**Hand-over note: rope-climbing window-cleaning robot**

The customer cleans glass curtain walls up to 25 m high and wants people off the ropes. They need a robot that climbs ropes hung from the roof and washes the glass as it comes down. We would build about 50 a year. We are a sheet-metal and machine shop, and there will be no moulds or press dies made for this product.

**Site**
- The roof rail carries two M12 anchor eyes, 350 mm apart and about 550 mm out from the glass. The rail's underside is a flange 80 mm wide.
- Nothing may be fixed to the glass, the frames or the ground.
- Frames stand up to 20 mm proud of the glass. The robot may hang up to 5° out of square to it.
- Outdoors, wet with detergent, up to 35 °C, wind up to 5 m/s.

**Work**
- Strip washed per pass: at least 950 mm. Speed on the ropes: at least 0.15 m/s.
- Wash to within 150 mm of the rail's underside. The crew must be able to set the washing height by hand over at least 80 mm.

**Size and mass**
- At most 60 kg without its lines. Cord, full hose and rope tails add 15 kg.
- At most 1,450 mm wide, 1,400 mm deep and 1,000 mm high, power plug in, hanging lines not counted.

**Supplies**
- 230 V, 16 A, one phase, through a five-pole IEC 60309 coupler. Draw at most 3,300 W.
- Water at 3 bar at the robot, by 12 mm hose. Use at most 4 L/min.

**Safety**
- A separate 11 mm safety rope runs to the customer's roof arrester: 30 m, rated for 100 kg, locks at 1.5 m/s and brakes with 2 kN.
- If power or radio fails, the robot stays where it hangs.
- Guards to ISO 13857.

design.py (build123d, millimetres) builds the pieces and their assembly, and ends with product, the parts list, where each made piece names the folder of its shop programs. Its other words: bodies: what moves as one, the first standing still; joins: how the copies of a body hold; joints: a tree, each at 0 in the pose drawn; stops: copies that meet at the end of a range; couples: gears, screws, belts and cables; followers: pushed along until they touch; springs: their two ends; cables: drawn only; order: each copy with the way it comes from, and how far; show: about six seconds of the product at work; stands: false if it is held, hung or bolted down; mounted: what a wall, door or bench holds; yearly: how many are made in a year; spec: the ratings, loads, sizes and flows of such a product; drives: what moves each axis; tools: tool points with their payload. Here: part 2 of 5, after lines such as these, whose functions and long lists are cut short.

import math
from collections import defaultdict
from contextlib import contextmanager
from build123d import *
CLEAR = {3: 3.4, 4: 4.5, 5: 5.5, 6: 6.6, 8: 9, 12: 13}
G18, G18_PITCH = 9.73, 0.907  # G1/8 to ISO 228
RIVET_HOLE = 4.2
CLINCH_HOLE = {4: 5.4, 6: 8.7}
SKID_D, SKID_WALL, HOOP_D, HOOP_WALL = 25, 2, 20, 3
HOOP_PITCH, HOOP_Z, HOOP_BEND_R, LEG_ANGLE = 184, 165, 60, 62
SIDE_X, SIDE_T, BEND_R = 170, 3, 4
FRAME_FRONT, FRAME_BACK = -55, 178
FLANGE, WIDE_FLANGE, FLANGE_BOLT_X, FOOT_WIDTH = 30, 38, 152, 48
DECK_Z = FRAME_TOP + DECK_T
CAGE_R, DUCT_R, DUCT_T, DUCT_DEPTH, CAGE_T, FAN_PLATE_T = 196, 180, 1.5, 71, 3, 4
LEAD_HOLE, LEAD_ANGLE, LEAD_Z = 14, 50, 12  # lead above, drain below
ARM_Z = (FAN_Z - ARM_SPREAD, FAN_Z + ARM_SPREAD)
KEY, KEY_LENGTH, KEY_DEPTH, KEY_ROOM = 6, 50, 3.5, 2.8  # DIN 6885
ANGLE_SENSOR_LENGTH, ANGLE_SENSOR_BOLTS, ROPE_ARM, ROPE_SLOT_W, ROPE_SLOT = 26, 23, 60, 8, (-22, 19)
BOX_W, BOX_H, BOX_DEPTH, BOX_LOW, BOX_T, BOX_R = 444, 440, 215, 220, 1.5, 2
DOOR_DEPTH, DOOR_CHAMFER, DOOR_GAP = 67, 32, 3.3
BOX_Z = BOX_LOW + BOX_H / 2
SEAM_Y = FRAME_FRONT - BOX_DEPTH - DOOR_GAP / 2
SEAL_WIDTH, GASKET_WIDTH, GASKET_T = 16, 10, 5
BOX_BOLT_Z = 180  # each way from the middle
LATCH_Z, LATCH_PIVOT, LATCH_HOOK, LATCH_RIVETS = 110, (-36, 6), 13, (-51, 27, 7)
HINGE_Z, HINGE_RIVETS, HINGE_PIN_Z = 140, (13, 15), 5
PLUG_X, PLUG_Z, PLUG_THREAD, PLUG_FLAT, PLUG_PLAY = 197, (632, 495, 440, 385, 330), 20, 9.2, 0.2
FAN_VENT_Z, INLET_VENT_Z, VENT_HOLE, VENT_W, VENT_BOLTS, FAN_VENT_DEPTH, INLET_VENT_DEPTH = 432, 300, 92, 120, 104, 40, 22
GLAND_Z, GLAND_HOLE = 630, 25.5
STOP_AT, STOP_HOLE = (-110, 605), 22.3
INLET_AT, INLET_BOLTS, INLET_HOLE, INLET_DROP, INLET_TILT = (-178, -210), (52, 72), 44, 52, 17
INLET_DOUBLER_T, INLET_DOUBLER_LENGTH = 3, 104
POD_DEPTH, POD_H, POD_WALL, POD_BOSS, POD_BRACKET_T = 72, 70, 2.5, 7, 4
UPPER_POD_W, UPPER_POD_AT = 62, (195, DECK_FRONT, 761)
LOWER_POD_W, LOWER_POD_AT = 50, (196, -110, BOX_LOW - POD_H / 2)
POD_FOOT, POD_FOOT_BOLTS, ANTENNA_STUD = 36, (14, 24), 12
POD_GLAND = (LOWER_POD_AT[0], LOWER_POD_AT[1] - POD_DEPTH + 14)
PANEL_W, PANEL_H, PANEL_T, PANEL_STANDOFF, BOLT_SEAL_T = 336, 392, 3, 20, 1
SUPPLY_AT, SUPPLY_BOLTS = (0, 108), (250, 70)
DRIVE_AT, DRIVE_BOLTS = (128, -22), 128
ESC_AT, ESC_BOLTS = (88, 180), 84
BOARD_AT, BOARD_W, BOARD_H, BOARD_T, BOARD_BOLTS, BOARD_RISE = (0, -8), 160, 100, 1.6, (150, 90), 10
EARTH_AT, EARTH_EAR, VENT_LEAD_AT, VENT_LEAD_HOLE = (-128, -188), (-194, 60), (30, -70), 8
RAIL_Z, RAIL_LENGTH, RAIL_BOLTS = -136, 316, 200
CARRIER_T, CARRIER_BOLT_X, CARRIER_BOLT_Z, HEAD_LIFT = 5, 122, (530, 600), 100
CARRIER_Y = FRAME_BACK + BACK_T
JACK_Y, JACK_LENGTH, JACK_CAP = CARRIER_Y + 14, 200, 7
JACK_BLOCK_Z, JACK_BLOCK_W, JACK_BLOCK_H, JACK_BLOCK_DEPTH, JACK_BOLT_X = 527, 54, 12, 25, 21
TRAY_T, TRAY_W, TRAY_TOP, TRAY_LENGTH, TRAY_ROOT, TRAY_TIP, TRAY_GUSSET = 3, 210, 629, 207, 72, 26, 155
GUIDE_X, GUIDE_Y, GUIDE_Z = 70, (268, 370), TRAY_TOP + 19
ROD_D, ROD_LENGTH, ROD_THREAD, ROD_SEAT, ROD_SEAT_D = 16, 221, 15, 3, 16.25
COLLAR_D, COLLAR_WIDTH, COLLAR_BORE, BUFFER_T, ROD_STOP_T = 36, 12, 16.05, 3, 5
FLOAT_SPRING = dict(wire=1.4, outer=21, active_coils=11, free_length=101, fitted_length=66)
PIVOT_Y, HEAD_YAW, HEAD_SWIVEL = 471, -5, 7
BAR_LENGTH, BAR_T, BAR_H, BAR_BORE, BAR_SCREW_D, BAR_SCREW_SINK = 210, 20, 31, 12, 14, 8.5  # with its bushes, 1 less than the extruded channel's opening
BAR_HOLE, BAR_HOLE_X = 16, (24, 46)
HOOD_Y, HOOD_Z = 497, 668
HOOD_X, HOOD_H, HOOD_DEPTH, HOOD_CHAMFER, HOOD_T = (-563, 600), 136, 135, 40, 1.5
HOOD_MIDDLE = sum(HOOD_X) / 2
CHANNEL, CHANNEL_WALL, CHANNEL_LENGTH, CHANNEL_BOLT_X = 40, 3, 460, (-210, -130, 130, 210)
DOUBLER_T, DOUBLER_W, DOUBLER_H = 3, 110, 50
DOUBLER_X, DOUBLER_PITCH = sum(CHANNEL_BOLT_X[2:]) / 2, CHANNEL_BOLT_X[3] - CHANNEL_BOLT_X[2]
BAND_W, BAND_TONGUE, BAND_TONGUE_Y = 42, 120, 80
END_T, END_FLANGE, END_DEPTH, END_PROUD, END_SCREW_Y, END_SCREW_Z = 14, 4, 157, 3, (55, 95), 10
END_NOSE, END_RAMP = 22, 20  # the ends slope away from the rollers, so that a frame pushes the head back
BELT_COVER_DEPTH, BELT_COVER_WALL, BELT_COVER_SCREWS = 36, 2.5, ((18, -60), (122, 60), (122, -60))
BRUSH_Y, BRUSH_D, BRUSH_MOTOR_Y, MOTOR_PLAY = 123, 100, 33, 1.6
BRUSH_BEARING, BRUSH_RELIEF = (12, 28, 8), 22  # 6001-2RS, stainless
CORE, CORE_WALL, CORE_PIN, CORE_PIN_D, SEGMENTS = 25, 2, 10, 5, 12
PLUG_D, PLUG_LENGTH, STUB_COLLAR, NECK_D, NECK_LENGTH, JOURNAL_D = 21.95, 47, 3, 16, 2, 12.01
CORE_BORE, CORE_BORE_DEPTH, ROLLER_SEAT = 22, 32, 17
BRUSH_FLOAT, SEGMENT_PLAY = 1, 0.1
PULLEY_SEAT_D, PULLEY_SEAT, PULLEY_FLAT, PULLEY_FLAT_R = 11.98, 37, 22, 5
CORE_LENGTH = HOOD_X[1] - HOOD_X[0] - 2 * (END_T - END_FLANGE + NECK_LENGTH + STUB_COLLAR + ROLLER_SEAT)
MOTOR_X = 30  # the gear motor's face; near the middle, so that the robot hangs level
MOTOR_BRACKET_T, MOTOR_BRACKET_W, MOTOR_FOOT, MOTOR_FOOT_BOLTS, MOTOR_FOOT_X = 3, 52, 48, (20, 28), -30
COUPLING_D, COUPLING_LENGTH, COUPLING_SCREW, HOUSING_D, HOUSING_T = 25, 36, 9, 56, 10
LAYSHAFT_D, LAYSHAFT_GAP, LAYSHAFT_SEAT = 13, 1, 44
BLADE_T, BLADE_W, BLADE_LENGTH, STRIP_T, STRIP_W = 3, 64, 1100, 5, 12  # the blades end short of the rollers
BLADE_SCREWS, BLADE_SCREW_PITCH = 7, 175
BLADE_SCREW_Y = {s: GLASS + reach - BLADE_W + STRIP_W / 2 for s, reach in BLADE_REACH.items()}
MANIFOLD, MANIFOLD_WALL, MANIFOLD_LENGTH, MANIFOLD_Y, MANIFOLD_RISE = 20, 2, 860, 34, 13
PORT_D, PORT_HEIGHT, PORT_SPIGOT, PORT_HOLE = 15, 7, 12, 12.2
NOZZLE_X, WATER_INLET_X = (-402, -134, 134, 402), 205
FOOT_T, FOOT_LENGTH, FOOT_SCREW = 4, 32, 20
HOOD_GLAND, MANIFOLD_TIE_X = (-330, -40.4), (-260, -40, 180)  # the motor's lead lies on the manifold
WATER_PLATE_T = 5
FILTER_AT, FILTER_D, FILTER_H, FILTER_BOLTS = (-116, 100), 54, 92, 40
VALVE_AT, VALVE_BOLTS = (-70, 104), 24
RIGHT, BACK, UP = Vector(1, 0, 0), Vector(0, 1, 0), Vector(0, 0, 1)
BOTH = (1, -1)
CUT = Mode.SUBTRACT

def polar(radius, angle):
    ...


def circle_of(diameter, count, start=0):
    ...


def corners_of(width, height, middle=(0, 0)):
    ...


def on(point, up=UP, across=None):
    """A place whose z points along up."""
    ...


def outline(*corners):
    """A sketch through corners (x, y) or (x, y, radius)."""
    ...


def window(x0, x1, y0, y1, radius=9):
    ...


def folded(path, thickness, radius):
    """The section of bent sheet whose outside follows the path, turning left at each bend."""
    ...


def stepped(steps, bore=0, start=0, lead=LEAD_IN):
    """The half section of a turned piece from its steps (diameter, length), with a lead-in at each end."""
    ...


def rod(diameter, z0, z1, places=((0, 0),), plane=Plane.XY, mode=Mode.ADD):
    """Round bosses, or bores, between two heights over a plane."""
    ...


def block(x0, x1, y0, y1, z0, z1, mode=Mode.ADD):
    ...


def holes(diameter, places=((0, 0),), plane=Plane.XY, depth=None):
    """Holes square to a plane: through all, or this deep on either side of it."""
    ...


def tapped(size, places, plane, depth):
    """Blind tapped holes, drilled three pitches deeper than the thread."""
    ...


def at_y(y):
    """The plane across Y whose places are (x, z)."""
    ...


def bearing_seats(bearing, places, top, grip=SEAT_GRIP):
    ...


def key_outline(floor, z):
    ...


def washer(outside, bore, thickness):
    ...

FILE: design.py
def make_rope_arm():
    """Its hub sits on the angle sensor's flatted shaft; the rope runs at z = 0 in a slot with rounded lips,
    in which it may lean 15 degrees toward the wall or away from it without loading the arm."""
    with BuildPart() as arm:
        extrude(at_y(-ROPE_ARM) * outline((-9, ROPE_SLOT[0] - 5, 8), (9, ROPE_SLOT[0] - 5, 8), (9, 27), (-9, 27)), 3, both=True)
        extrude(at_y(-ROPE_ARM) * window(-ROPE_SLOT_W / 2, ROPE_SLOT_W / 2, *ROPE_SLOT, ROPE_SLOT_W / 2), 3, both=True, mode=CUT)
        fillet([edge for face in arm.faces().filter_by(Axis.Y) for edge in face.inner_wires()[0].edges()], 2.5)
        rod(18, 15, 27)
        extrude(Plane.XY.offset(22) * outline((-7, 0), (7, 0), (5, -ROPE_ARM), (-5, -ROPE_ARM)), 5)
        with BuildSketch(Plane.XY.offset(15)):
            Circle(3.15)
            with Locations((0, 3.15)):
                Rectangle(7, 2, mode=CUT)
        extrude(amount=12, mode=CUT)
    return arm.part


# ---------------------------------------------------------------- control box

BOX_INSIDE = BOX_W / 2 - BOX_T
DOOR_PATH = [(-BOX_W / 2, 0), (-BOX_W / 2, DOOR_CHAMFER - DOOR_DEPTH), (DOOR_CHAMFER - BOX_W / 2, -DOOR_DEPTH)]


def socket_place(s, z):
    return on((s * PLUG_X, FRAME_FRONT, z), BACK, Vector(s, 0, -1 if z < ARM_Z[1] else -0.3))


def flatted(play=0):
    """The section of a socket's thread, whose flat keeps it from turning in the wall."""
    radius, flat = PLUG_THREAD / 2 + play, PLUG_FLAT + play
    half = math.sqrt(radius ** 2 - flat ** 2)
    return Face(Wire([Edge.make_three_point_arc((flat, half), (-radius, 0), (flat, -half)), Edge.make_line((flat, -half), (flat, half))]))


def make_box_shell():
    """Back and sides in one; the origin is the middle of the back's outside."""
    seam = SEAM_Y - FRAME_FRONT
    with BuildPart() as shell:
        extrude(folded([(BOX_W / 2, -BOX_DEPTH), (BOX_W / 2, 0), (-BOX_W / 2, 0), (-BOX_W / 2, -BOX_DEPTH)], BOX_T, BOX_R), BOX_H / 2, both=True)
        holes(CLEAR[6], corners_of(2 * FLANGE_BOLT_X, 2 * BOX_BOLT_Z), Plane.XZ)
        for place in (socket_place(s, z) for s in BOTH for z in PLUG_Z):
            extrude(Pos(0, -FRAME_FRONT, -BOX_Z) * place * flatted(PLUG_PLAY), BOX_T, -BACK, mode=CUT)
        for z in (FAN_VENT_Z - BOX_Z, INLET_VENT_Z - BOX_Z):
            extrude(Plane.XZ * window(-VENT_HOLE / 2, VENT_HOLE / 2, z - VENT_HOLE / 2, z + VENT_HOLE / 2, 3), BOX_T, mode=CUT)
            holes(CLEAR[4], corners_of(VENT_BOLTS, VENT_BOLTS, (0, z)), Plane.XZ)
        holes(GLAND_HOLE, [(0, GLAND_Z - BOX_Z)], Plane.XZ)
        right, left = Plane.YZ.offset(BOX_W / 2), Plane.YZ.offset(-BOX_W / 2)
        holes(RIVET_HOLE, [(seam - LATCH_RIVETS[0], s * LATCH_Z + a * LATCH_RIVETS[2]) for s in BOTH for a in BOTH], right, BOX_T)
        holes(RIVET_HOLE, [(seam + HINGE_RIVETS[0], s * HINGE_Z + a * HINGE_RIVETS[1]) for s in BOTH for a in BOTH], left, BOX_T)
        holes(STOP_HOLE, [(STOP_AT[0] - FRAME_FRONT, STOP_AT[1] - BOX_Z)], left, BOX_T)
    return shell.part


def box_plan():
    return outline((BOX_INSIDE, -BOX_DEPTH), (BOX_INSIDE, -BOX_T, BOX_R), (-BOX_INSIDE, -BOX_T, BOX_R), (-BOX_INSIDE, -BOX_DEPTH))


def make_box_roof():
    with BuildPart() as roof:
        extrude(box_plan(), BOX_T)
    return roof.part


def make_box_floor():
    inlet = (INLET_AT[0], INLET_AT[1] - FRAME_FRONT)
    with BuildPart() as floor:
        extrude(box_plan(), BOX_T)
        holes(INLET_HOLE, [inlet])
        holes(CLEAR[4], corners_of(*INLET_BOLTS, inlet))
        holes(12.2, [(POD_GLAND[0], POD_GLAND[1] - FRAME_FRONT)])
    return floor.part


def make_inlet_doubler():  # it leads the plug's leverage into the side wall
    with BuildPart() as doubler:
        with BuildSketch():
            RectangleRounded(2 * (BOX_INSIDE + INLET_AT[0]), INLET_DOUBLER_LENGTH, 6)
        extrude(amount=INLET_DOUBLER_T)
        holes(INLET_HOLE)
        holes(CLEAR[4], corners_of(*INLET_BOLTS))
    return doubler.part


def make_seal_frame():
    with BuildPart() as frame:
        with BuildSketch():
            Rectangle(BOX_W - 2 * BOX_T, BOX_H - 2 * BOX_T)
            RectangleRounded(BOX_W - 2 * (BOX_T + SEAL_WIDTH), BOX_H - 2 * (BOX_T + SEAL_WIDTH), 6, mode=CUT)
            with Locations((EARTH_EAR[0] - 6, EARTH_EAR[1])):
                RectangleRounded(28, 16, 5)  # ear for the earth stud, kept bare
        extrude(amount=BOX_T)
        holes(CLEAR[4], [EARTH_EAR])
    return frame.part


def make_door_gasket():
    with BuildPart() as gasket:
        with BuildSketch():
            RectangleRounded(BOX_W - 6, BOX_H - 6, 6)
            RectangleRounded(BOX_W - 6 - 2 * GASKET_WIDTH, BOX_H - 6 - 2 * GASKET_WIDTH, 6, mode=CUT)
        extrude(amount=GASKET_T)
    return gasket.part


def make_door_shell():
    with BuildPart() as door:
        extrude(folded(DOOR_PATH + [(-x, y) for x, y in DOOR_PATH[::-1]], BOX_T, BOX_R), BOX_H / 2, both=True)
        catch, hinge = DOOR_GAP / 2 - LATCH_RIVETS[1], DOOR_GAP / 2 - HINGE_RIVETS[0]
        holes(RIVET_HOLE, [(catch, s * LATCH_Z + a * LATCH_RIVETS[2]) for s in BOTH for a in BOTH], Plane.YZ.offset(BOX_W / 2), BOX_T)
        holes(RIVET_HOLE, [(hinge, s * HINGE_Z + a * HINGE_RIVETS[1]) for s in BOTH for a in BOTH], Plane.YZ.offset(-BOX_W / 2), BOX_T)
    return door.part


def make_door_cap():
    mitre = BOX_T * math.tan(math.radians(22.5))
    half = [(BOX_INSIDE, 0), (BOX_INSIDE, DOOR_CHAMFER - DOOR_DEPTH + mitre, BOX_R), (BOX_W / 2 - DOOR_CHAMFER - mitre, BOX_T - DOOR_DEPTH, BOX_R)]
    with BuildPart() as cap:
        extrude(outline(*half, *[(-x, *rest) for x, *rest in half[::-1]]), BOX_T)
    return cap.part


BOARD_HOLES = corners_of(*BOARD_BOLTS) + [(0, s * BOARD_BOLTS[1] / 2) for s in BOTH]
PANEL_NUTS = [*corners_of(2 * DRIVE_AT[0], DRIVE_BOLTS, (0, DRIVE_AT[1])), *[(s * RAIL_BOLTS / 2, RAIL_Z) for s in BOTH],
              *[(s * ESC_AT[0] + a * ESC_BOLTS / 2, ESC_AT[1]) for s in BOTH for a in BOTH]]


def make_mounting_panel():
    with BuildPart() as panel:
        with BuildSketch():
            RectangleRounded(PANEL_W, PANEL_H, 6)
            with Locations((0, PANEL_H / 2)):
                RectangleRounded(60, 62, 8, mode=CUT)  # the sensor leads come through here
            with Locations(BOARD_AT):
                RectangleRounded(VENT_HOLE - 4, 74, 10, mode=CUT)  # the filter fan draws through here
            with Locations(*[(s * DRIVE_AT[0], DRIVE_AT[1]) for s in BOTH]):
                RectangleRounded(44, 100, 10, mode=CUT)
            with Locations((0, RAIL_Z + 4)):
                RectangleRounded(170, 96, 10, mode=CUT)  # and the fresh air comes through here
            with Locations(SUPPLY_AT):
                RectangleRounded(210, 70, 10, mode=CUT)
        extrude(amount=-PANEL_T)
        holes(CLEAR[6], corners_of(2 * FLANGE_BOLT_X, 2 * BOX_BOLT_Z))
        holes(CLEAR[4], corners_of(*SUPPLY_BOLTS, SUPPLY_AT))
        holes(3, [(BOARD_AT[0] + x, BOARD_AT[1] + y) for x, y in BOARD_HOLES])
        holes(CLINCH_HOLE[4], PANEL_NUTS)
        holes(4, [EARTH_AT])
        holes(VENT_LEAD_HOLE, [VENT_LEAD_AT])
    return panel.part


def make_controller_board():
    with BuildPart() as board:
        with BuildSketch():
            Rectangle(BOARD_W, BOARD_H)
        extrude(amount=BOARD_T)
        holes(3.2, BOARD_HOLES)
    return board.part


def pod_screws(width):
    return [(s * (width / 2 - POD_BOSS), 0) for s in BOTH]


def pod_shell(width):
    """A cup that is open at z = 0, with a screw boss in each side wall."""
    extrude(window(-width / 2, width / 2, -POD_H / 2, POD_H / 2, 4), POD_DEPTH)
    extrude(window(POD_WALL - width / 2, width / 2 - POD_WALL, POD_WALL - POD_H / 2, POD_H / 2 - POD_WALL, 2), POD_DEPTH - POD_WALL, mode=CUT)
    for s in BOTH:
        extrude(window(s * (width / 2 - POD_BOSS - 4), s * (width / 2 - 0.5), -4.5, 4.5, 1.5), 16)
    holes(2.8, pod_screws(width), depth=13)


def make_upper_pod():
    with BuildPart() as pod:
        pod_shell(UPPER_POD_W)
        fillet(pod.edges().group_by(Axis.Z)[-1], 2)
        holes(12.5, [(0, POD_DEPTH - 18)], Plane.YZ.offset(UPPER_POD_W / 2), POD_WALL)
    return pod.part


def make_lower_pod():
    with BuildPart() as pod:
        pod_shell(LOWER_POD_W)
        fillet(pod.edges().group_by(Axis.Z)[-1], 2)
        extrude(at_y(POD_H / 2) * window(-11, 11, -10, POD_DEPTH - 3.5, 5), POD_WALL, -BACK, mode=CUT)  # it slides past the gland in the floor
    return pod.part


def pod_bracket(width, rise, bolts=()):
    """An angle whose upright closes the pod and carries its antenna."""
    with BuildPart() as bracket:
        extrude(Plane.YZ * folded([(0, rise + POD_H / 2), (0, 0), (POD_FOOT, 0)], POD_BRACKET_T, BEND_R), width / 2, both=True)
        holes(ANTENNA_STUD + 0.4, [(0, rise)], Plane.XZ)
        holes(3.9, [(x, rise) for x, _ in pod_screws(width)], Plane.XZ)
        for bolt in bolts:
            holes(CLEAR[4], [bolt])
    return bracket.part


def make_pod_stand():
    return pod_bracket(UPPER_POD_W, UPPER_POD_AT[2] - DECK_Z, [(s * POD_FOOT_BOLTS[0], POD_FOOT_BOLTS[1]) for s in BOTH])


def make_pod_hanger():
    return pod_bracket(LOWER_POD_W, POD_H / 2)


def make_water_plate():
    with BuildPart() as plate:
        extrude(outline((-130, 70, 6), (-100, 70, 6), (-58, 82, 6), (-26, HOOP_Z + 5, 4), (-92, HOOP_Z + 5, 4), (-92, 130, 8), (-130, 130, 6)), WATER_PLATE_T)
        holes(CLEAR[4], [(x, z + s * pitch / 2) for (x, z), pitch in ((FILTER_AT, FILTER_BOLTS), (VALVE_AT, VALVE_BOLTS)) for s in BOTH])
    return plate.part


# ---------------------------------------------------------------- head carrier

def make_carrier_plate():
    slot_low, slot_top = CARRIER_BOLT_Z[0] - HEAD_LIFT, CARRIER_BOLT_Z[1]
    half = [(TRAY_W / 2 - 9, TRAY_TOP - TRAY_ROOT - 8, 6), (TRAY_W / 2 - 9, slot_low - 16, 8), (CARRIER_BOLT_X + 18, slot_low - 16, 8),
            (CARRIER_BOLT_X + 18, TRAY_TOP + 8, 8)]
    with BuildPart() as plate:
        extrude(outline(*half, *[(-x, z, r) for x, z, r in half[::-1]]), CARRIER_T)
        extrude(window(-82, 82, TRAY_TOP - TRAY_ROOT + 8, TRAY_TOP - 16, 12), CARRIER_T, mode=CUT)
        with BuildSketch(), Locations(*[(s * CARRIER_BOLT_X, (slot_low + slot_top) / 2) for s in BOTH]):
            SlotOverall(slot_top - slot_low + 6, CLEAR[6], rotation=90)
        extrude(amount=CARRIER_T, mode=CUT)
    return plate.part


def make_carrier_tray():
    """Its sides run down the plate's slotted legs as gussets, and a lip stiffens it under the outer bushes."""
    half, edge = TRAY_W / 2, BEND_R + TRAY_T
    with BuildPart() as tray:
        extrude(Plane.XZ * folded([(half, -TRAY_GUSSET), (half, 0), (-half, 0), (-half, -TRAY_GUSSET)], TRAY_T, BEND_R), TRAY_LENGTH, BACK)
        extrude(Plane.YZ * outline((14, -TRAY_GUSSET), (TRAY_LENGTH, -TRAY_GUSSET), (TRAY_LENGTH, -TRAY_TIP), (64, -TRAY_ROOT, 30)), half, both=True, mode=CUT)
        lip = folded([(TRAY_LENGTH + edge, -TRAY_TIP), (TRAY_LENGTH + edge, 0), (TRAY_LENGTH - 1, 0)], TRAY_T, BEND_R)
        extrude(Plane.YZ * lip, half - edge - 4, both=True)
        for y0, y1 in ((24, 90), (112, 186)):
            extrude(window(-36, 36, y0, y1, 14), -TRAY_T, mode=CUT)
        blocks = [(s * GUIDE_X, y - CARRIER_Y - CARRIER_T) for s in BOTH for y in GUIDE_Y]
        holes(CLEAR[5], [p for middle in blocks for p in corners_of(LINEAR_BALL_BUSH_HOUSED_BX, LINEAR_BALL_BUSH_HOUSED_BY, middle)])
    return tray.part


def make_jack_block():
    """The nut of the jack screw, which carries and lifts the head while the carrier's four screws are slack."""
    with BuildPart() as nut:
        with BuildSketch(Plane.XZ):
            Rectangle(JACK_BLOCK_W, JACK_BLOCK_H)
        extrude(amount=-JACK_BLOCK_DEPTH)
        holes(8, [(0, JACK_Y - CARRIER_Y)])
        holes(CLEAR[4], circle_of(2 * JACK_BOLT_X, 2), Plane.XZ)
    return nut.part


def make_guide_rod():
    with BuildPart() as guide:
        revolve(stepped([(ROD_D, ROD_LENGTH)], lead=1))
        for z in (0, ROD_LENGTH):
            tapped(8, [(0, 0)], Plane.XY.offset(z), ROD_THREAD)
    return guide.part


def make_rod_stop():
    return washer(COLLAR_D, CLEAR[8], ROD_STOP_T)


def make_stop_collar():
    with BuildPart() as collar:
        revolve(stepped([(COLLAR_D, COLLAR_WIDTH)], COLLAR_BORE))
        rod(5, 0, COLLAR_D, [(0, COLLAR_WIDTH / 2)], Plane.YZ, CUT)
    return collar.part


def make_stop_buffer():
    return washer(COLLAR_D, ROD_D + 0.5, BUFFER_T)


def make_float_spring():
    return washer(FLOAT_SPRING["outer"], FLOAT_SPRING["outer"] - 2 * FLOAT_SPRING["wire"], FLOAT_SPRING["fitted_length"])


def make_crossbar():
    rods = [(s * GUIDE_X, 0) for s in BOTH]
    with BuildPart() as bar:
        with BuildSketch():
            Rectangle(BAR_LENGTH, BAR_H)
        extrude(amount=BAR_T)
        with Locations(Plane.XY.offset(BAR_T)), Locations(*rods):
            CounterBoreHole(CLEAR[8] / 2, BAR_SCREW_D / 2, BAR_SCREW_SINK)
        holes(ROD_SEAT_D, rods, depth=ROD_SEAT)
        holes(BAR_HOLE, [(s * x, 0) for s in BOTH for x in BAR_HOLE_X])
        with Locations(*[on((0, s * BAR_H / 2, BAR_T / 2), BACK * s) for s in BOTH]):
            CounterSinkHole(BAR_BORE / 2, BAR_BORE / 2 + 0.3, BAR_H, 90)
    return bar.part


# ---------------------------------------------------------------- washing head

END_SCREW_X = (HOOD_X[0] + END_SCREW_Z - END_FLANGE, HOOD_X[1] - END_SCREW_Z + END_FLANGE)
BLADE_SCREW_X = [(k - (BLADE_SCREWS - 1) / 2) * BLADE_SCREW_PITCH for k in range(BLADE_SCREWS)]
FOOT_SCREW_X = [HOOD_MIDDLE + s * (MANIFOLD_LENGTH / 2 + FOOT_SCREW) for s in BOTH]
SPRAY_Z = HOOD_T + MANIFOLD_RISE - HOOD_H / 2  # the jets pass under the bristles, and are 300 wide at the glass
MOTOR_FOOT_HOLES = corners_of(*MOTOR_FOOT_BOLTS, (MOTOR_FOOT_X, 0))
MOTOR_SCREWS = [(MOTOR_X + x, z) for x, z in MOTOR_FOOT_HOLES]
LAYSHAFT_LENGTH = MOTOR_X - HOOD_X[0] - LAYSHAFT_GAP
LAYSHAFT_STEPS = [(PULLEY_SEAT_D, LAYSHAFT_SEAT), (LAYSHAFT_D, LAYSHAFT_LENGTH - 2 * LAYSHAFT_SEAT), (PULLEY_SEAT_D, LAYSHAFT_SEAT)]
DRIVE_STUB_STEPS = [(PLUG_D, PLUG_LENGTH), (CORE, STUB_COLLAR), (NECK_D, NECK_LENGTH), (JOURNAL_D, BRUSH_BEARING[2]), (PULLEY_SEAT_D, PULLEY_SEAT)]
IDLE_STUB_STEPS = DRIVE_STUB_STEPS[:2] + [(NECK_D, NECK_LENGTH - BRUSH_FLOAT), (PULLEY_SEAT_D, BRUSH_BEARING[2] + BRUSH_FLOAT)]  # it floats, and its end plate slips off


def hood_path(grow=0):
    """The outside of the hood's section, grown all round by so much."""
    top, slant = HOOD_H / 2 + grow, grow * math.tan(math.radians(22.5))
    return [(HOOD_DEPTH, top), (HOOD_CHAMFER - slant, top), (-grow, HOOD_H / 2 - HOOD_CHAMFER + slant), (-grow, -top), (HOOD_DEPTH, -top)]

def make_hood():
    top = HOOD_H / 2
    with BuildPart() as hood:
        extrude(Plane.YZ.offset(HOOD_X[0]) * folded(hood_path(), HOOD_T, BOX_R), HOOD_X[1] - HOOD_X[0])
        holes(CLEAR[4], MOTOR_SCREWS, Plane.XZ)
        holes(CLEAR[4], [(x, y) for x in END_SCREW_X for y in END_SCREW_Y])
        for s, y in BLADE_SCREW_Y.items():
            holes(CLEAR[4], [(HOOD_MIDDLE + x, y) for x in BLADE_SCREW_X], Plane.XY.offset(s * top), HOOD_T)
        holes(CLEAR[4], [(x, SPRAY_Z) for x in FOOT_SCREW_X], Plane.XZ)
        holes(22, [(HOOD_MIDDLE + WATER_INLET_X, MANIFOLD_Y)], Plane.XY.offset(-top), HOOD_T)  # it also drains the hood
        holes(CLEAR[6], [(x, GUIDE_Z - HOOD_Z) for x in CHANNEL_BOLT_X], Plane.XZ)
        holes(12.2, [HOOD_GLAND], Plane.XZ)
    return hood.part


def make_end_band():
    """A rubbing band round the hood's right end, with a stepped tongue along the lower lip."""
    end, low = HOOD_X[1], -HOOD_H / 2
    plan = [(end, -HOOD_T), (end, HOOD_DEPTH), (end - BAND_TONGUE, HOOD_DEPTH), (end - BAND_TONGUE + 10, BAND_TONGUE_Y, 4),
            (end - BAND_W, BAND_TONGUE_Y, 8), (end - BAND_W, -HOOD_T)]
    with BuildPart() as band:
        extrude(Plane.YZ.offset(end) * folded(hood_path(HOOD_T), HOOD_T, BOX_R), -BAND_TONGUE)
        extrude(outline(*plan), HOOD_H, both=True, mode=Mode.INTERSECT)
        holes(CLEAR[4], [(END_SCREW_X[1], y) for y in END_SCREW_Y])
        holes(CLEAR[4], [(HOOD_MIDDLE + BLADE_SCREW_X[-1], BLADE_SCREW_Y[-1])], Plane.XY.offset(low), 2 * HOOD_T)
        block(end - BAND_TONGUE, end - BAND_W, 0, HOOD_DEPTH, 0, HOOD_H, CUT)
    return band.part


def end_outline(grow, depth, radius, hand=1):
    """The hood's section, grown all round by so much, with a nose that reaches to that depth."""
    path, top = hood_path(grow)[1:-1], HOOD_H / 2 + grow
    heel = depth - (top - END_NOSE) * math.tan(math.radians(END_RAMP))
    corners = [(depth, END_NOSE, 30), (heel, top, 9), *[(*p, radius) for p in path], (heel, -top, 9), (depth, -END_NOSE, 30)]
    return outline(*[(x, hand * y, r) for x, y, r in corners])


def end_plate_body(hand):
    """A flange, a spigot that enters the hood, a pocket and the brush bearing's seat."""
    extrude(end_outline(END_PROUD, END_DEPTH, 6, hand), END_FLANGE)
    extrude(end_outline(-HOOD_T, END_DEPTH - 1, 3, hand), END_T)
    extrude(Plane.XY.offset(END_FLANGE) * outline(*[(x, hand * y, 9) for x, y in ((4, -52), (102, -52), (102, 52), (30, 52), (4, 26))]), END_T, mode=CUT)
    bearing_seats(BRUSH_BEARING, [(BRUSH_Y, 0)], END_T)
    for s in BOTH:
        tapped(4, [(y, END_SCREW_Z) for y in END_SCREW_Y], at_y(s * (HOOD_H / 2 - HOOD_T)), 9)


def motor_bolts(offset=0):
    return [(offset + x, y) for x, y in circle_of(PLANETARY_GEAR_MOTOR_PCD, 4, 45)]


def make_motor_bracket():
    axis = BRUSH_MOTOR_Y - HOOD_T
    face = Plane((0, 0, axis), BACK, RIGHT)
    with BuildPart() as bracket:
        section = folded([(-MOTOR_FOOT, 0), (0, 0), (0, axis + MOTOR_BRACKET_W / 2)], MOTOR_BRACKET_T, BEND_R)
        extrude(Plane.XZ * section, MOTOR_BRACKET_W / 2, both=True)
        holes(PLANETARY_GEAR_MOTOR_BOSS + 0.3, plane=face)
        holes(CLEAR[5], motor_bolts(), face)
        holes(CLINCH_HOLE[4], MOTOR_FOOT_HOLES)
    return bracket.part


def make_layshaft():  # from the gear motor to the belt
    with BuildPart() as shaft:
        revolve(stepped(LAYSHAFT_STEPS))
        for z in (0, LAYSHAFT_LENGTH - PULLEY_FLAT):
            block(PULLEY_FLAT_R, 7, -6, 6, z, z + PULLEY_FLAT, CUT)  # flats for the set screws
    return shaft.part


def make_bearing_housing():
    with BuildPart() as housing:
        revolve(stepped([(HOUSING_D, HOUSING_T)], BRUSH_RELIEF))
        bearing_seats(BRUSH_BEARING, [(0, 0)], HOUSING_T)
        holes(5, motor_bolts())
    return housing.part


def make_drive_end_plate():
    with BuildPart() as plate:
        end_plate_body(1)
        holes(BRUSH_RELIEF, [(BRUSH_Y, 0), (BRUSH_MOTOR_Y, 0)])
        holes(5 + MOTOR_PLAY, motor_bolts(BRUSH_MOTOR_Y))  # the play tightens the belt
        holes(4, BELT_COVER_SCREWS)
    return plate.part


def make_idle_end_plate():
    with BuildPart() as plate:
        end_plate_body(-1)
        rod(BRUSH_RELIEF, END_FLANGE, END_T, [(BRUSH_Y, 0)], mode=CUT)
    return plate.part


def make_belt_cover():
    with BuildPart() as cover:
        extrude(end_outline(END_PROUD, END_DEPTH, 6), -BELT_COVER_DEPTH)
        fillet(cover.edges().group_by(Axis.Z)[0], 3)
        extrude(end_outline(END_PROUD - BELT_COVER_WALL, END_DEPTH - BELT_COVER_WALL, 4), BELT_COVER_WALL - BELT_COVER_DEPTH, mode=CUT)
        rod(13, -BELT_COVER_DEPTH, 0, BELT_COVER_SCREWS)
        rod(8.5, -BELT_COVER_DEPTH, -6, BELT_COVER_SCREWS, mode=CUT)
        holes(CLEAR[4], BELT_COVER_SCREWS)
    return cover.part


def make_head_channel():
    with BuildPart() as channel:
        with BuildSketch(Plane.YZ):
            Rectangle(CHANNEL, CHANNEL, align=(Align.MAX, Align.CENTER))
            with Locations((-CHANNEL_WALL, 0)):
                Rectangle(CHANNEL, CHANNEL - 2 * CHANNEL_WALL, align=(Align.MAX, Align.CENTER), mode=CUT)
        extrude(amount=CHANNEL_LENGTH / 2, both=True)
        holes(10, [(0, PIVOT_Y - HOOD_Y)])
        holes(CLEAR[6], [(x, 0) for x in CHANNEL_BOLT_X], Plane.XZ)
        holes(CLEAR[4], [(x, z + HOOD_Z - GUIDE_Z) for x, z in MOTOR_SCREWS if z < 0], Plane.XZ)
    return channel.part


def make_hood_doubler():
    with BuildPart() as doubler:
        with BuildSketch():
            RectangleRounded(DOUBLER_W, DOUBLER_H, 6)
        extrude(amount=DOUBLER_T)
        holes(CLINCH_HOLE[6], circle_of(DOUBLER_PITCH, 2))
    return doubler.part


def make_squeegee_blade():
    with BuildPart() as blade:
        with BuildSketch(), Locations((0, (BLADE_W - STRIP_W) / 2)):
            Rectangle(BLADE_LENGTH, BLADE_W)
        extrude(amount=BLADE_T / 2, both=True)
        holes(CLEAR[4], [(x, 0) for x in BLADE_SCREW_X])
    return blade.part


def make_blade_strip():
    with BuildPart() as strip:
        with BuildSketch():
            Rectangle(BLADE_LENGTH, STRIP_W)
        extrude(amount=STRIP_T / 2, both=True)
        holes(4, [(x, 0) for x in BLADE_SCREW_X])
    return strip.part


def square_tube(side, wall):
    return Plane.YZ * (outline(*circle_of(side * math.sqrt(2), 4, 45)) - outline(*circle_of((side - 2 * wall) * math.sqrt(2), 4, 45)))


def make_brush_core():
    with BuildPart() as core:
        extrude(square_tube(CORE, CORE_WALL), CORE_LENGTH / 2, both=True)
        holes(CORE_PIN_D, [(s * (CORE_LENGTH / 2 - CORE_PIN), 0) for s in BOTH])
        for s in BOTH:  # reamed seats for the stubs in the four walls
            holes(CORE_BORE, plane=Plane.YZ.offset(s * CORE_LENGTH / 2), depth=CORE_BORE_DEPTH)
    return core.part


def make_idle_stub():
    with BuildPart() as stub:
        revolve(stepped(IDLE_STUB_STEPS, start=-PLUG_LENGTH))
        holes(CORE_PIN_D, [(0, -ROLLER_SEAT - CORE_PIN)], Plane.XZ)
    return stub.part


def make_drive_stub():
    end = sum(length for _, length in DRIVE_STUB_STEPS) - PLUG_LENGTH
    with BuildPart() as stub:
        revolve(stepped(DRIVE_STUB_STEPS, start=-PLUG_LENGTH))
        holes(CORE_PIN_D, [(0, -ROLLER_SEAT - CORE_PIN)], Plane.XZ)
        block(PULLEY_FLAT_R, 7, -6, 6, end - PULLEY_FLAT, end, CUT)  # flat for the pulley's set screw
    return stub.part


def make_manifold():
    with BuildPart() as manifold:
        extrude(square_tube(MANIFOLD, MANIFOLD_WALL), MANIFOLD_LENGTH / 2, both=True)
        holes(PORT_HOLE, [(x, 0) for x in NOZZLE_X], at_y(MANIFOLD / 2), MANIFOLD_WALL)
        holes(PORT_HOLE, [(WATER_INLET_X, 0)], Plane.XY.offset(-MANIFOLD / 2), MANIFOLD_WALL)
    return manifold.part


PORT_STEPS = [(PORT_SPIGOT, MANIFOLD_WALL), (PORT_D, PORT_HEIGHT)]


def make_manifold_port():
    with BuildPart() as port:
        revolve(stepped(PORT_STEPS, start=-MANIFOLD_WALL))
        holes(G18)
    return port.part


def make_manifold_foot():  # it closes the tube's end
    with BuildPart() as foot:
        extrude(Plane.XZ * folded([(0, MANIFOLD_Y + MANIFOLD / 2 + 3), (0, 0), (FOOT_LENGTH, 0)], FOOT_T, BEND_R), MANIFOLD / 2 + 1, both=True)
        holes(4, [(FOOT_SCREW, 0)])
    return foot.part


# ---------------------------------------------------------------- catalogue units

LINEAR_BALL_BUSH_HOUSED_SHAFT = 16  # shaft diameter (h6, hardened)
LINEAR_BALL_BUSH_HOUSED_H = 19  # shaft's centre from the seat
LINEAR_BALL_BUSH_HOUSED_W = 50  # width
LINEAR_BALL_BUSH_HOUSED_L = 44  # length along the shaft
LINEAR_BALL_BUSH_HOUSED_T = 38.5  # overall height
LINEAR_BALL_BUSH_HOUSED_WING = 32.5  # height at the screws
LINEAR_BALL_BUSH_HOUSED_D = 28  # bush diameter
LINEAR_BALL_BUSH_HOUSED_LB = 37  # length of the bush or bushes inside
LINEAR_BALL_BUSH_HOUSED_BX = 36  # screws' pitch across
LINEAR_BALL_BUSH_HOUSED_BY = 34  # screws' pitch along the shaft
LINEAR_BALL_BUSH_HOUSED_TH = 5  # thread in the seat
LINEAR_BALL_BUSH_HOUSED_DEEP = 12  # thread depth
LINEAR_BALL_BUSH_HOUSED_HOLE = 4.3  # hole on through the block, for a smaller screw from the far side


def make_linear_ball_bush_housed_block():
    with BuildPart() as block:
        with BuildSketch(Plane.XZ):  # an extrusion: two wings and a raised middle over the bush
            with BuildLine():
                Polyline((0, 0), (LINEAR_BALL_BUSH_HOUSED_W / 2, 0), (LINEAR_BALL_BUSH_HOUSED_W / 2, LINEAR_BALL_BUSH_HOUSED_WING), (LINEAR_BALL_BUSH_HOUSED_D * 0.45, LINEAR_BALL_BUSH_HOUSED_WING), (LINEAR_BALL_BUSH_HOUSED_D * 0.35, LINEAR_BALL_BUSH_HOUSED_T), (0, LINEAR_BALL_BUSH_HOUSED_T), close=True)
            make_face()
            mirror(about=Plane.YZ)
        extrude(amount=LINEAR_BALL_BUSH_HOUSED_L / 2, both=True)
        with Locations(Location((0, 0, LINEAR_BALL_BUSH_HOUSED_H), (90, 0, 0))):
            Cylinder(LINEAR_BALL_BUSH_HOUSED_D / 2, LINEAR_BALL_BUSH_HOUSED_L, mode=Mode.SUBTRACT)
            Cylinder(LINEAR_BALL_BUSH_HOUSED_D / 2, LINEAR_BALL_BUSH_HOUSED_LB)  # the bush, held by a retaining ring at each end
            Cylinder(LINEAR_BALL_BUSH_HOUSED_D * 0.3 + LINEAR_BALL_BUSH_HOUSED_SHAFT * 0.2, LINEAR_BALL_BUSH_HOUSED_LB, mode=Mode.SUBTRACT)
            Cylinder(LINEAR_BALL_BUSH_HOUSED_D * 0.3 + LINEAR_BALL_BUSH_HOUSED_SHAFT * 0.2, LINEAR_BALL_BUSH_HOUSED_LB - LINEAR_BALL_BUSH_HOUSED_D * 0.06)
            Cylinder(LINEAR_BALL_BUSH_HOUSED_SHAFT / 2 + 0.02, LINEAR_BALL_BUSH_HOUSED_L, mode=Mode.SUBTRACT)
        with GridLocations(LINEAR_BALL_BUSH_HOUSED_BX, LINEAR_BALL_BUSH_HOUSED_BY, 2, 2):
            Cylinder(LINEAR_BALL_BUSH_HOUSED_HOLE / 2, LINEAR_BALL_BUSH_HOUSED_T, align=(Align.CENTER, Align.CENTER, Align.MIN), mode=Mode.SUBTRACT)
            Cylinder(LINEAR_BALL_BUSH_HOUSED_TH / 2, LINEAR_BALL_BUSH_HOUSED_DEEP, align=(Align.CENTER, Align.CENTER, Align.MIN), mode=Mode.SUBTRACT)
    return block.part


EMERGENCY_STOP_D = 22  # threaded body in the hole
EMERGENCY_STOP_COLLAR = 29.5  # collar diameter
EMERGENCY_STOP_COLLAR_H = 11  # collar height
EMERGENCY_STOP_HEAD = 30  # mushroom head diameter
EMERGENCY_STOP_HEAD_H = 19  # head height
EMERGENCY_STOP_RISE = 39  # head's top above the panel, without a key
EMERGENCY_STOP_TRAVEL = 5  # travel to the latch
EMERGENCY_STOP_KEY_D = 0  # lock barrel in the head, 0 for twist release
EMERGENCY_STOP_PANEL = BOX_T  # panel thickness that it is drawn for
EMERGENCY_STOP_MAX_PANEL = 5  # thickest panel
EMERGENCY_STOP_NUT = 29  # fixing ring diameter
EMERGENCY_STOP_NUT_H = 6  # fixing ring height
EMERGENCY_STOP_DEEP = 47  # depth behind the panel's front, without solder tabs
EMERGENCY_STOP_BLOCK_W = 10  # width of one contact block
EMERGENCY_STOP_BLOCK_L = 38  # length of the contact blocks
EMERGENCY_STOP_BLOCKS = 2  # contact blocks side by side
EMERGENCY_STOP_SCREW = 5.5  # head of a terminal screw, turned from behind (0: solder tabs)
EMERGENCY_STOP_TERM_W = 0  # solder tab's width (0: screw terminals)
EMERGENCY_STOP_TERM_T = 0  # solder tab's thickness
EMERGENCY_STOP_TERM_L = 0  # solder tab's length


def make_emergency_stop_body():
    with BuildPart() as body:
        Cylinder(EMERGENCY_STOP_COLLAR / 2, EMERGENCY_STOP_COLLAR_H, align=(Align.CENTER, Align.CENTER, Align.MIN))
        fillet(body.edges().group_by(Axis.Z)[-1], 1.2)
        Cylinder(EMERGENCY_STOP_D / 2, EMERGENCY_STOP_MAX_PANEL + EMERGENCY_STOP_NUT_H + 2, rotation=(180, 0, 0), align=(Align.CENTER, Align.CENTER, Align.MIN))
        with Locations((0, 0, EMERGENCY_STOP_COLLAR_H)):
            Cylinder(0.41 * EMERGENCY_STOP_D + 0.15, 2 * EMERGENCY_STOP_TRAVEL + 2, mode=Mode.SUBTRACT)  # the head's stem slides here
    return body.part


def make_emergency_stop_head():
    with BuildPart() as head:
        with Locations((0, 0, EMERGENCY_STOP_RISE - EMERGENCY_STOP_HEAD_H / 2)):
            Cylinder(EMERGENCY_STOP_HEAD / 2, EMERGENCY_STOP_HEAD_H)
        fillet(head.edges().group_by(Axis.Z)[-1], 0.5 * EMERGENCY_STOP_HEAD_H)
        fillet(head.edges().group_by(Axis.Z)[0], 1.5)
        with Locations((0, 0, EMERGENCY_STOP_COLLAR_H - 0.8)):
            Cylinder(0.41 * EMERGENCY_STOP_D, EMERGENCY_STOP_RISE - EMERGENCY_STOP_COLLAR_H - 2, align=(Align.CENTER, Align.CENTER, Align.MIN))
        if EMERGENCY_STOP_KEY_D:
            with Locations((0, 0, EMERGENCY_STOP_RISE - 1)):
                Cylinder(EMERGENCY_STOP_KEY_D / 2, 5, align=(Align.CENTER, Align.CENTER, Align.MIN))
            with Locations((0, 0, EMERGENCY_STOP_RISE + 4)):
                Box(2, 0.55 * EMERGENCY_STOP_KEY_D, 6, mode=Mode.SUBTRACT)  # keyway
        else:
            with BuildSketch(Plane.XY.offset(EMERGENCY_STOP_RISE)):  # arrows that show the way to turn
                for a in (0, 120, 240):
                    SlotArc(CenterArc((0, 0), 0.19 * EMERGENCY_STOP_HEAD, a, 60), 0.035 * EMERGENCY_STOP_HEAD)
                    with Locations(Location((0.19 * EMERGENCY_STOP_HEAD * math.cos(math.radians(a)), 0.19 * EMERGENCY_STOP_HEAD * math.sin(math.radians(a)), 0), (0, 0, a + 30))):
                        RegularPolygon(0.07 * EMERGENCY_STOP_HEAD, 3)
            extrude(amount=-0.7, mode=Mode.SUBTRACT)
    return head.part


def make_emergency_stop_nut():
    with BuildPart() as nut:
        with Locations((0, 0, -EMERGENCY_STOP_PANEL - EMERGENCY_STOP_NUT_H / 2)):
            Cylinder(EMERGENCY_STOP_NUT / 2, EMERGENCY_STOP_NUT_H)
            with PolarLocations(EMERGENCY_STOP_NUT / 2, 12):
                Cylinder(0.05 * EMERGENCY_STOP_NUT, EMERGENCY_STOP_NUT_H, mode=Mode.SUBTRACT)
            Cylinder(EMERGENCY_STOP_D / 2, EMERGENCY_STOP_NUT_H, mode=Mode.SUBTRACT)
    return nut.part


def make_emergency_stop_contacts():
    top = -EMERGENCY_STOP_MAX_PANEL - EMERGENCY_STOP_NUT_H - 2
    with BuildPart() as contacts:
        with Locations((0, 0, top - 3)):
            Box(EMERGENCY_STOP_COLLAR, EMERGENCY_STOP_COLLAR, 6)  # coupling on the body's end
        fillet(contacts.edges().filter_by(Axis.Z), 2)
        with Locations((0, 0, (top - 6 - EMERGENCY_STOP_DEEP) / 2)):
            with GridLocations(EMERGENCY_STOP_BLOCK_W, 0, EMERGENCY_STOP_BLOCKS, 1):
                Box(EMERGENCY_STOP_BLOCK_W - 0.3, EMERGENCY_STOP_BLOCK_L, EMERGENCY_STOP_DEEP + top - 6)
        if EMERGENCY_STOP_SCREW:
            with GridLocations(EMERGENCY_STOP_BLOCK_W, EMERGENCY_STOP_BLOCK_L, EMERGENCY_STOP_BLOCKS, 2):
                with Locations((0, 0, 8 - EMERGENCY_STOP_DEEP)):
                    Box(4.5, 12, 4.5, mode=Mode.SUBTRACT)  # the wire goes in at the block's end
            with GridLocations(EMERGENCY_STOP_BLOCK_W, EMERGENCY_STOP_BLOCK_L - 10, EMERGENCY_STOP_BLOCKS, 2):
                with Locations((0, 0, -EMERGENCY_STOP_DEEP)):
                    Cylinder(EMERGENCY_STOP_SCREW / 2 + 0.5, 6, mode=Mode.SUBTRACT)
                with Locations((0, 0, 2.2 - EMERGENCY_STOP_DEEP)):
                    Cylinder(EMERGENCY_STOP_SCREW / 2, 2.4)  # terminal screw, sunk
                with Locations((0, 0, 1 - EMERGENCY_STOP_DEEP)):
                    Box(EMERGENCY_STOP_SCREW, 1, 1.6, mode=Mode.SUBTRACT)
        else:
            with Locations((0, 0, -EMERGENCY_STOP_DEEP - EMERGENCY_STOP_TERM_L / 2)):
                with GridLocations(EMERGENCY_STOP_BLOCK_W, EMERGENCY_STOP_BLOCK_L - 1.6 * EMERGENCY_STOP_TERM_W, EMERGENCY_STOP_BLOCKS, 2):
                    Box(EMERGENCY_STOP_TERM_W, EMERGENCY_STOP_TERM_T, EMERGENCY_STOP_TERM_L)
    return contacts.part


EYE_BOLT_D = 12  # thread, major diameter
EYE_BOLT_PITCH = 1.75  # thread pitch
EYE_BOLT_L = 20.5  # thread length below the collar
EYE_BOLT_COLLAR = 30  # collar diameter
EYE_BOLT_E = 10  # collar height
EYE_BOLT_OUTER = 54  # ring, outer diameter
EYE_BOLT_INNER = 30  # ring, inner diameter
EYE_BOLT_H = 53  # from the seat to the ring's top


def make_eye_bolt_bolt():
    wire = (EYE_BOLT_OUTER - EYE_BOLT_INNER) / 2
    middle = EYE_BOLT_H - EYE_BOLT_OUTER / 2
    with BuildPart() as bolt:
        Cylinder(EYE_BOLT_D / 2, EYE_BOLT_L, align=(Align.CENTER, Align.CENTER, Align.MAX))
        chamfer(bolt.faces().sort_by(Axis.Z)[0].edges(), EYE_BOLT_PITCH * 0.6)
        # the collar rises as a cone into the ring
        Cylinder(EYE_BOLT_COLLAR / 2, 0.45 * EYE_BOLT_E, align=(Align.CENTER, Align.CENTER, Align.MIN))
        with Locations((0, 0, 0.45 * EYE_BOLT_E)):
            Cone(0.49 * EYE_BOLT_COLLAR, 0.28 * wire, 0.55 * EYE_BOLT_E, align=(Align.CENTER, Align.CENTER, Align.MIN))
        with Locations(Location((0, 0, middle), (90, 0, 0))):
            Torus(EYE_BOLT_OUTER / 2 - wire / 2, wire / 2)
    return bolt.part


PLANETARY_GEAR_MOTOR_D = 56  # gearbox diameter
PLANETARY_GEAR_MOTOR_MOTOR = 52  # motor diameter
PLANETARY_GEAR_MOTOR_GEAR = 50  # gearbox length, longer with each stage
PLANETARY_GEAR_MOTOR_CAN = 125  # motor length behind it
PLANETARY_GEAR_MOTOR_GLAND = (8, 16)  # the lead's gland in the sealed end cap: offset, length
PLANETARY_GEAR_MOTOR_SHAFT = 12  # shaft diameter
PLANETARY_GEAR_MOTOR_FLAT = 11  # shaft thickness at the flat
PLANETARY_GEAR_MOTOR_CUT = 25  # length of the flat
PLANETARY_GEAR_MOTOR_E = 32  # shaft length from the front face
PLANETARY_GEAR_MOTOR_BOSS = 32  # centring boss diameter
PLANETARY_GEAR_MOTOR_BH = 4  # centring boss height
PLANETARY_GEAR_MOTOR_PCD = 44  # bolt circle
PLANETARY_GEAR_MOTOR_N = 4  # tapped holes
PLANETARY_GEAR_MOTOR_MS = 5  # thread of the holes
PLANETARY_GEAR_MOTOR_DEEP = 10  # depth of the holes


def make_planetary_gear_motor_gearbox():
    with BuildPart() as box:
        with Locations((0, 0, -PLANETARY_GEAR_MOTOR_GEAR / 2)):
            Cylinder(PLANETARY_GEAR_MOTOR_D / 2, PLANETARY_GEAR_MOTOR_GEAR)
        chamfer(box.edges(), 0.4)
        with BuildSketch(Plane.XY.offset(-PLANETARY_GEAR_MOTOR_DEEP - 1), Plane.XY.offset(2 - PLANETARY_GEAR_MOTOR_GEAR)):
            Circle(PLANETARY_GEAR_MOTOR_D / 2)
            Circle(PLANETARY_GEAR_MOTOR_D / 2 - 0.4, mode=Mode.SUBTRACT)
        extrude(amount=0.5, mode=Mode.SUBTRACT)  # joints of front cover, ring gear and motor flange
        with Locations((0, 0, PLANETARY_GEAR_MOTOR_BH / 2)):
            Cylinder(PLANETARY_GEAR_MOTOR_BOSS / 2, PLANETARY_GEAR_MOTOR_BH)
        with PolarLocations(PLANETARY_GEAR_MOTOR_PCD / 2, PLANETARY_GEAR_MOTOR_N, 45):
            Cylinder(PLANETARY_GEAR_MOTOR_MS / 2, 2 * PLANETARY_GEAR_MOTOR_DEEP, mode=Mode.SUBTRACT)
        Cylinder(PLANETARY_GEAR_MOTOR_SHAFT / 2 + 0.1, 2 * PLANETARY_GEAR_MOTOR_DEEP, mode=Mode.SUBTRACT)
    return box.part


def make_planetary_gear_motor_motor():
    end = -PLANETARY_GEAR_MOTOR_GEAR - PLANETARY_GEAR_MOTOR_CAN
    with BuildPart() as motor:
        with Locations((0, 0, end + PLANETARY_GEAR_MOTOR_CAN / 2)):
            Cylinder(PLANETARY_GEAR_MOTOR_MOTOR / 2, PLANETARY_GEAR_MOTOR_CAN)
        fillet(motor.edges().group_by(Axis.Z)[0], PLANETARY_GEAR_MOTOR_MOTOR * 0.03)
        offset, length = PLANETARY_GEAR_MOTOR_GLAND
        rod(15, end - length, end, [(0, -offset)])
        rod(6.2, end - length, end, [(0, -offset)], mode=CUT)
    return motor.part


def make_planetary_gear_motor_shaft():
    with BuildPart() as shaft:
        with Locations((0, 0, (PLANETARY_GEAR_MOTOR_E - PLANETARY_GEAR_MOTOR_DEEP) / 2)):
            Cylinder(PLANETARY_GEAR_MOTOR_SHAFT / 2, PLANETARY_GEAR_MOTOR_E + PLANETARY_GEAR_MOTOR_DEEP)
        chamfer(shaft.edges().group_by(Axis.Z)[-1], 0.4)
        with Locations((PLANETARY_GEAR_MOTOR_FLAT, 0, PLANETARY_GEAR_MOTOR_E - PLANETARY_GEAR_MOTOR_CUT / 2)):
            Box(PLANETARY_GEAR_MOTOR_SHAFT, PLANETARY_GEAR_MOTOR_SHAFT, PLANETARY_GEAR_MOTOR_CUT, mode=Mode.SUBTRACT)  # the flat
    return shaft.part


# ---------------------------------------------------------------- standard parts

CLINCH_BODY = {4: (7.9, 2), 6: (11, 4)}  # diameter, height
CAP_HEAD = {3: (5.5, 2.5), 4: (7, 3), 5: (8.5, 4), 6: (10, 5), 8: (13, 6)}  # ISO 4762: head, key
BUTTON_HEAD = {3: (5.7, 2), 4: (7.6, 2.5), 5: (9.5, 3), 6: (10.5, 4)}  # ISO 7380
LOCK_NUT = {4: (7, 3.2, 5), 5: (8, 4.7, 6.2), 6: (10, 5.2, 7), 8: (13, 6.8, 9.2)}  # ISO 10511: flats, hexagon, height
SHOULDER = {6: (5, 9.5, 10, 4.5, 3), 8: (6, 11, 13, 5.5, 4), 10: (8, 13, 16, 7, 5)}  # ISO 7379: thread, its length, head, its height, key


def hexagon(flats, z0, z1, mode=Mode.ADD):
    extrude(Plane.XY.offset(z0) * outline(*circle_of(flats / math.cos(math.pi / 6), 6)), z1 - z0, mode=mode)


def make_cap_screw(size, length):
    head, key = CAP_HEAD[size]
    with BuildPart() as screw:
        revolve(stepped([(size, length), (head, size)], start=-length, lead=size / 10))
        hexagon(key, 0.45 * size, size, CUT)
    return screw.part


def make_button_screw(size, length):
    (head, key), high, r = BUTTON_HEAD[size], 0.55 * size, size / 2
    with BuildPart() as screw:
        revolve(Plane.XZ * outline((0, -length), (r - 0.4, -length), (r, 0.4 - length), (r, 0), (head / 2, 0), (0.4 * head, high, 0.8 * high), (0, high)))
        hexagon(key, 0.35 * high, high, CUT)
    return screw.part


def make_hexagon_bolt(size, length):
    with BuildPart() as bolt:
        revolve(stepped([(size, length + 1)], start=-length, lead=0.6))
        hexagon(LOCK_NUT[size][0], 0, 0.66 * size)
    return bolt.part


def make_dome_nut(size):  # DIN 1587
    flats = LOCK_NUT[size][0]
    with BuildPart() as nut:
        revolve(Plane.XZ * outline((0, 0), (0.47 * flats, 0), (0.47 * flats, 2 * size, 0.42 * flats), (0, 2 * size)))
        hexagon(flats, 0, 0.8 * size)
        holes(size, depth=1.2 * size)
    return nut.part


def make_tapping_screw():
    with BuildPart() as screw:
        revolve(Plane.XZ * outline((0, -13), (0.35, -13), (1.75, -10.2), (1.75, 0), (3.3, 0), (3.3, 2.9, 1.2), (0, 2.9)))
        block(-1.8, 1.8, -0.4, 0.4, 1.4, 3, CUT)
        block(-0.4, 0.4, -1.8, 1.8, 1.4, 3, CUT)
    return screw.part


def make_set_screw():
    with BuildPart() as screw:
        revolve(stepped([(5, 6)], start=-6))
        hexagon(2.5, -2.3, 0, CUT)
    return screw.part


def make_shoulder_screw(diameter, length):
    thread, thread_length, head, high, key = SHOULDER[diameter]
    with BuildPart() as screw:
        revolve(stepped([(thread, thread_length), (diameter, length), (head, high)], start=-thread_length))
        hexagon(key, length + 0.4 * high, length + high, CUT)
    return screw.part


def make_lock_nut(size):
    flats, high, total = LOCK_NUT[size]
    with BuildPart() as nut:
        hexagon(flats, 0, high)
        rod(0.94 * flats, high, total)
        fillet(nut.edges().group_by(Axis.Z)[-1], size / 8)
        holes(size)
    return nut.part


def make_hexagon_nut(size, flats, high):
    with BuildPart() as nut:
        hexagon(flats, 0, high)
        holes(size)
    return nut.part


def make_clinch_nut(size):
    body, high = CLINCH_BODY[size]
    with BuildPart() as nut:
        rod(CLINCH_HOLE[size], -0.9, 0)
        rod(body, 0, high)
        holes(size)
    return nut.part


def make_rivet(grip):
    with BuildPart() as rivet:
        revolve(Plane.XZ * outline((0, -grip - 2.4), (3, -grip - 2.4, 2.6), (3.5, -grip), (2, -grip), (2, 0), (3.5, 0), (3, 2.4, 2.6), (0, 2.4)))
    return rivet.part


def make_pin(diameter, length):
    with BuildPart() as pin:
        revolve(stepped([(diameter, length)], lead=0.3))
    return pin.part


def make_inner_ring(bore, outside, width):
    return washer(bore + 0.32 * (outside - bore), bore, width)


def make_outer_ring(bore, outside, width):
    with BuildPart() as ring:
        revolve(stepped([(outside, width)], bore + 0.32 * (outside - bore) + 0.6, lead=0.3))
    return ring.part


def make_key():
    with BuildPart() as key:
        extrude(key_outline(0, 0), KEY)
    return key.part


def make_pivot_bush():
    with BuildPart() as bush:
        revolve(stepped([(BAR_BORE, 9), (18, 1)], 10.05, -9, 0.3))
    return bush.part


def make_tube_plug():  # its ribs, 1 mm larger when free, are drawn as the tube squeezes them
    bore = SKID_D - 2 * SKID_WALL
    with BuildPart() as plug:
        revolve(stepped([*[(bore - 2.4, 1.9), (bore, 0.9)] * 4, (bore - 2.4, 1.8), (SKID_D, 4)], start=-13, lead=1.2))
        holes(bore - 5.6, plane=Plane.XY.offset(-13), depth=13)
    return plug.part


def make_gland(thread, flats, height, bore, ways=((0, 0),)):
    with BuildPart() as gland:
        revolve(Plane.XZ * outline((0, -8), (thread / 2, -8), (thread / 2, 5.5), (0.55 * flats, 5.5), (0.55 * flats, height, 3), (0, height)))
        hexagon(flats, 0, 3.5)
        holes(bore, ways)
    return gland.part


def make_grommet():
    with BuildPart() as grommet:
        revolve(stepped([(LEAD_HOLE + 4, 2), (LEAD_HOLE, DUCT_T), (LEAD_HOLE + 4, 2)], 10, -DUCT_T - 2))
    return grommet.part


def make_snap_bushing():
    with BuildPart() as bushing:
        revolve(stepped([(VENT_LEAD_HOLE + 0.8, 2), (VENT_LEAD_HOLE, PANEL_T), (VENT_LEAD_HOLE + 3, 1.5)], VENT_LEAD_HOLE - 2, -PANEL_T - 2))
        block(-0.6, 0.6, -VENT_LEAD_HOLE, VENT_LEAD_HOLE, -PANEL_T - 2, 0, CUT)
    return bushing.part


HOSE_D = 12


def make_hose_tie():
    """Drawn round a leg, at the origin, and the hose beside it."""
    apart = (HOOP_D + HOSE_D) / 2
    tangent = math.degrees(math.acos((HOOP_D - HOSE_D) / 2 / apart))
    with BuildPart() as tie:
        with BuildSketch():
            for strap, mode in ((1.3, Mode.ADD), (0, CUT)):
                rounds = [(0, HOOP_D / 2 + strap), (apart, HOSE_D / 2 + strap)]
                for x, radius in rounds:
                    with Locations((x, 0)):
                        Circle(radius, mode=mode)
                Polygon(*[Vector(x, 0) + Vector(polar(radius, -s * tangent)) for s in BOTH for x, radius in rounds[::s]], align=None, mode=mode)
        extrude(amount=2.4, both=True)
        block(-HOOP_D / 2 - 0.3, -HOOP_D / 2 - 5.6, -4, 4, -4, 4)
    return tie.part


def make_lead_tie(width, thickness, lead):
    """Drawn round a spoke or tube, below x = 0, and the lead that lies on it."""
    with BuildPart() as tie:
        for strap, mode in ((1, Mode.ADD), (0, CUT)):
            half = [(-thickness - strap, width / 2 + strap), (0, width / 2 + strap), (lead / 2 - 1, max(width, lead + 0.4) / 2 + strap),
                    (lead + 0.2 + strap, max(width, lead + 0.4) / 2 + strap, lead / 2 + strap)]
            extrude(outline(*half, *[(x, -y, *corner) for x, y, *corner in half[::-1]]), 1.25, both=True, mode=mode)
        block(lead + 0.6, lead + 4, -2.3, 2.3, -2.3, 2.3)
    return tie.part


LUG_PALM, LUG_TUBE, LUG_REACH = 1.6, 4.2, 14


def make_earth_lug():
    barrel = dict(places=[(0, LUG_TUBE / 2)], plane=Plane.YZ)
    with BuildPart() as lug:
        extrude(outline((-4, -4, 3.9), (4, -4), (8, -1), (8, 1), (4, 4), (-4, 4, 3.9)), LUG_PALM)
        rod(LUG_TUBE - 0.1, LUG_REACH / 2, LUG_REACH, **barrel)
        rod(3, LUG_REACH / 2 + 2, LUG_REACH, **barrel, mode=CUT)
        holes(4.3)
    return lug.part


LOCK_WASHER = {4: (4.1, 7.6, 0.9), 12: (12.2, 21.1, 2.5)}  # DIN 127 B: bore, outside, thickness


def make_lock_washer(size):
    bore, outside, thickness = LOCK_WASHER[size]
    with BuildPart() as ring:
        rod(outside, 0, thickness)
        holes(bore)
        block(0, outside, -0.15, 0.15, 0, thickness, CUT)
    return ring.part
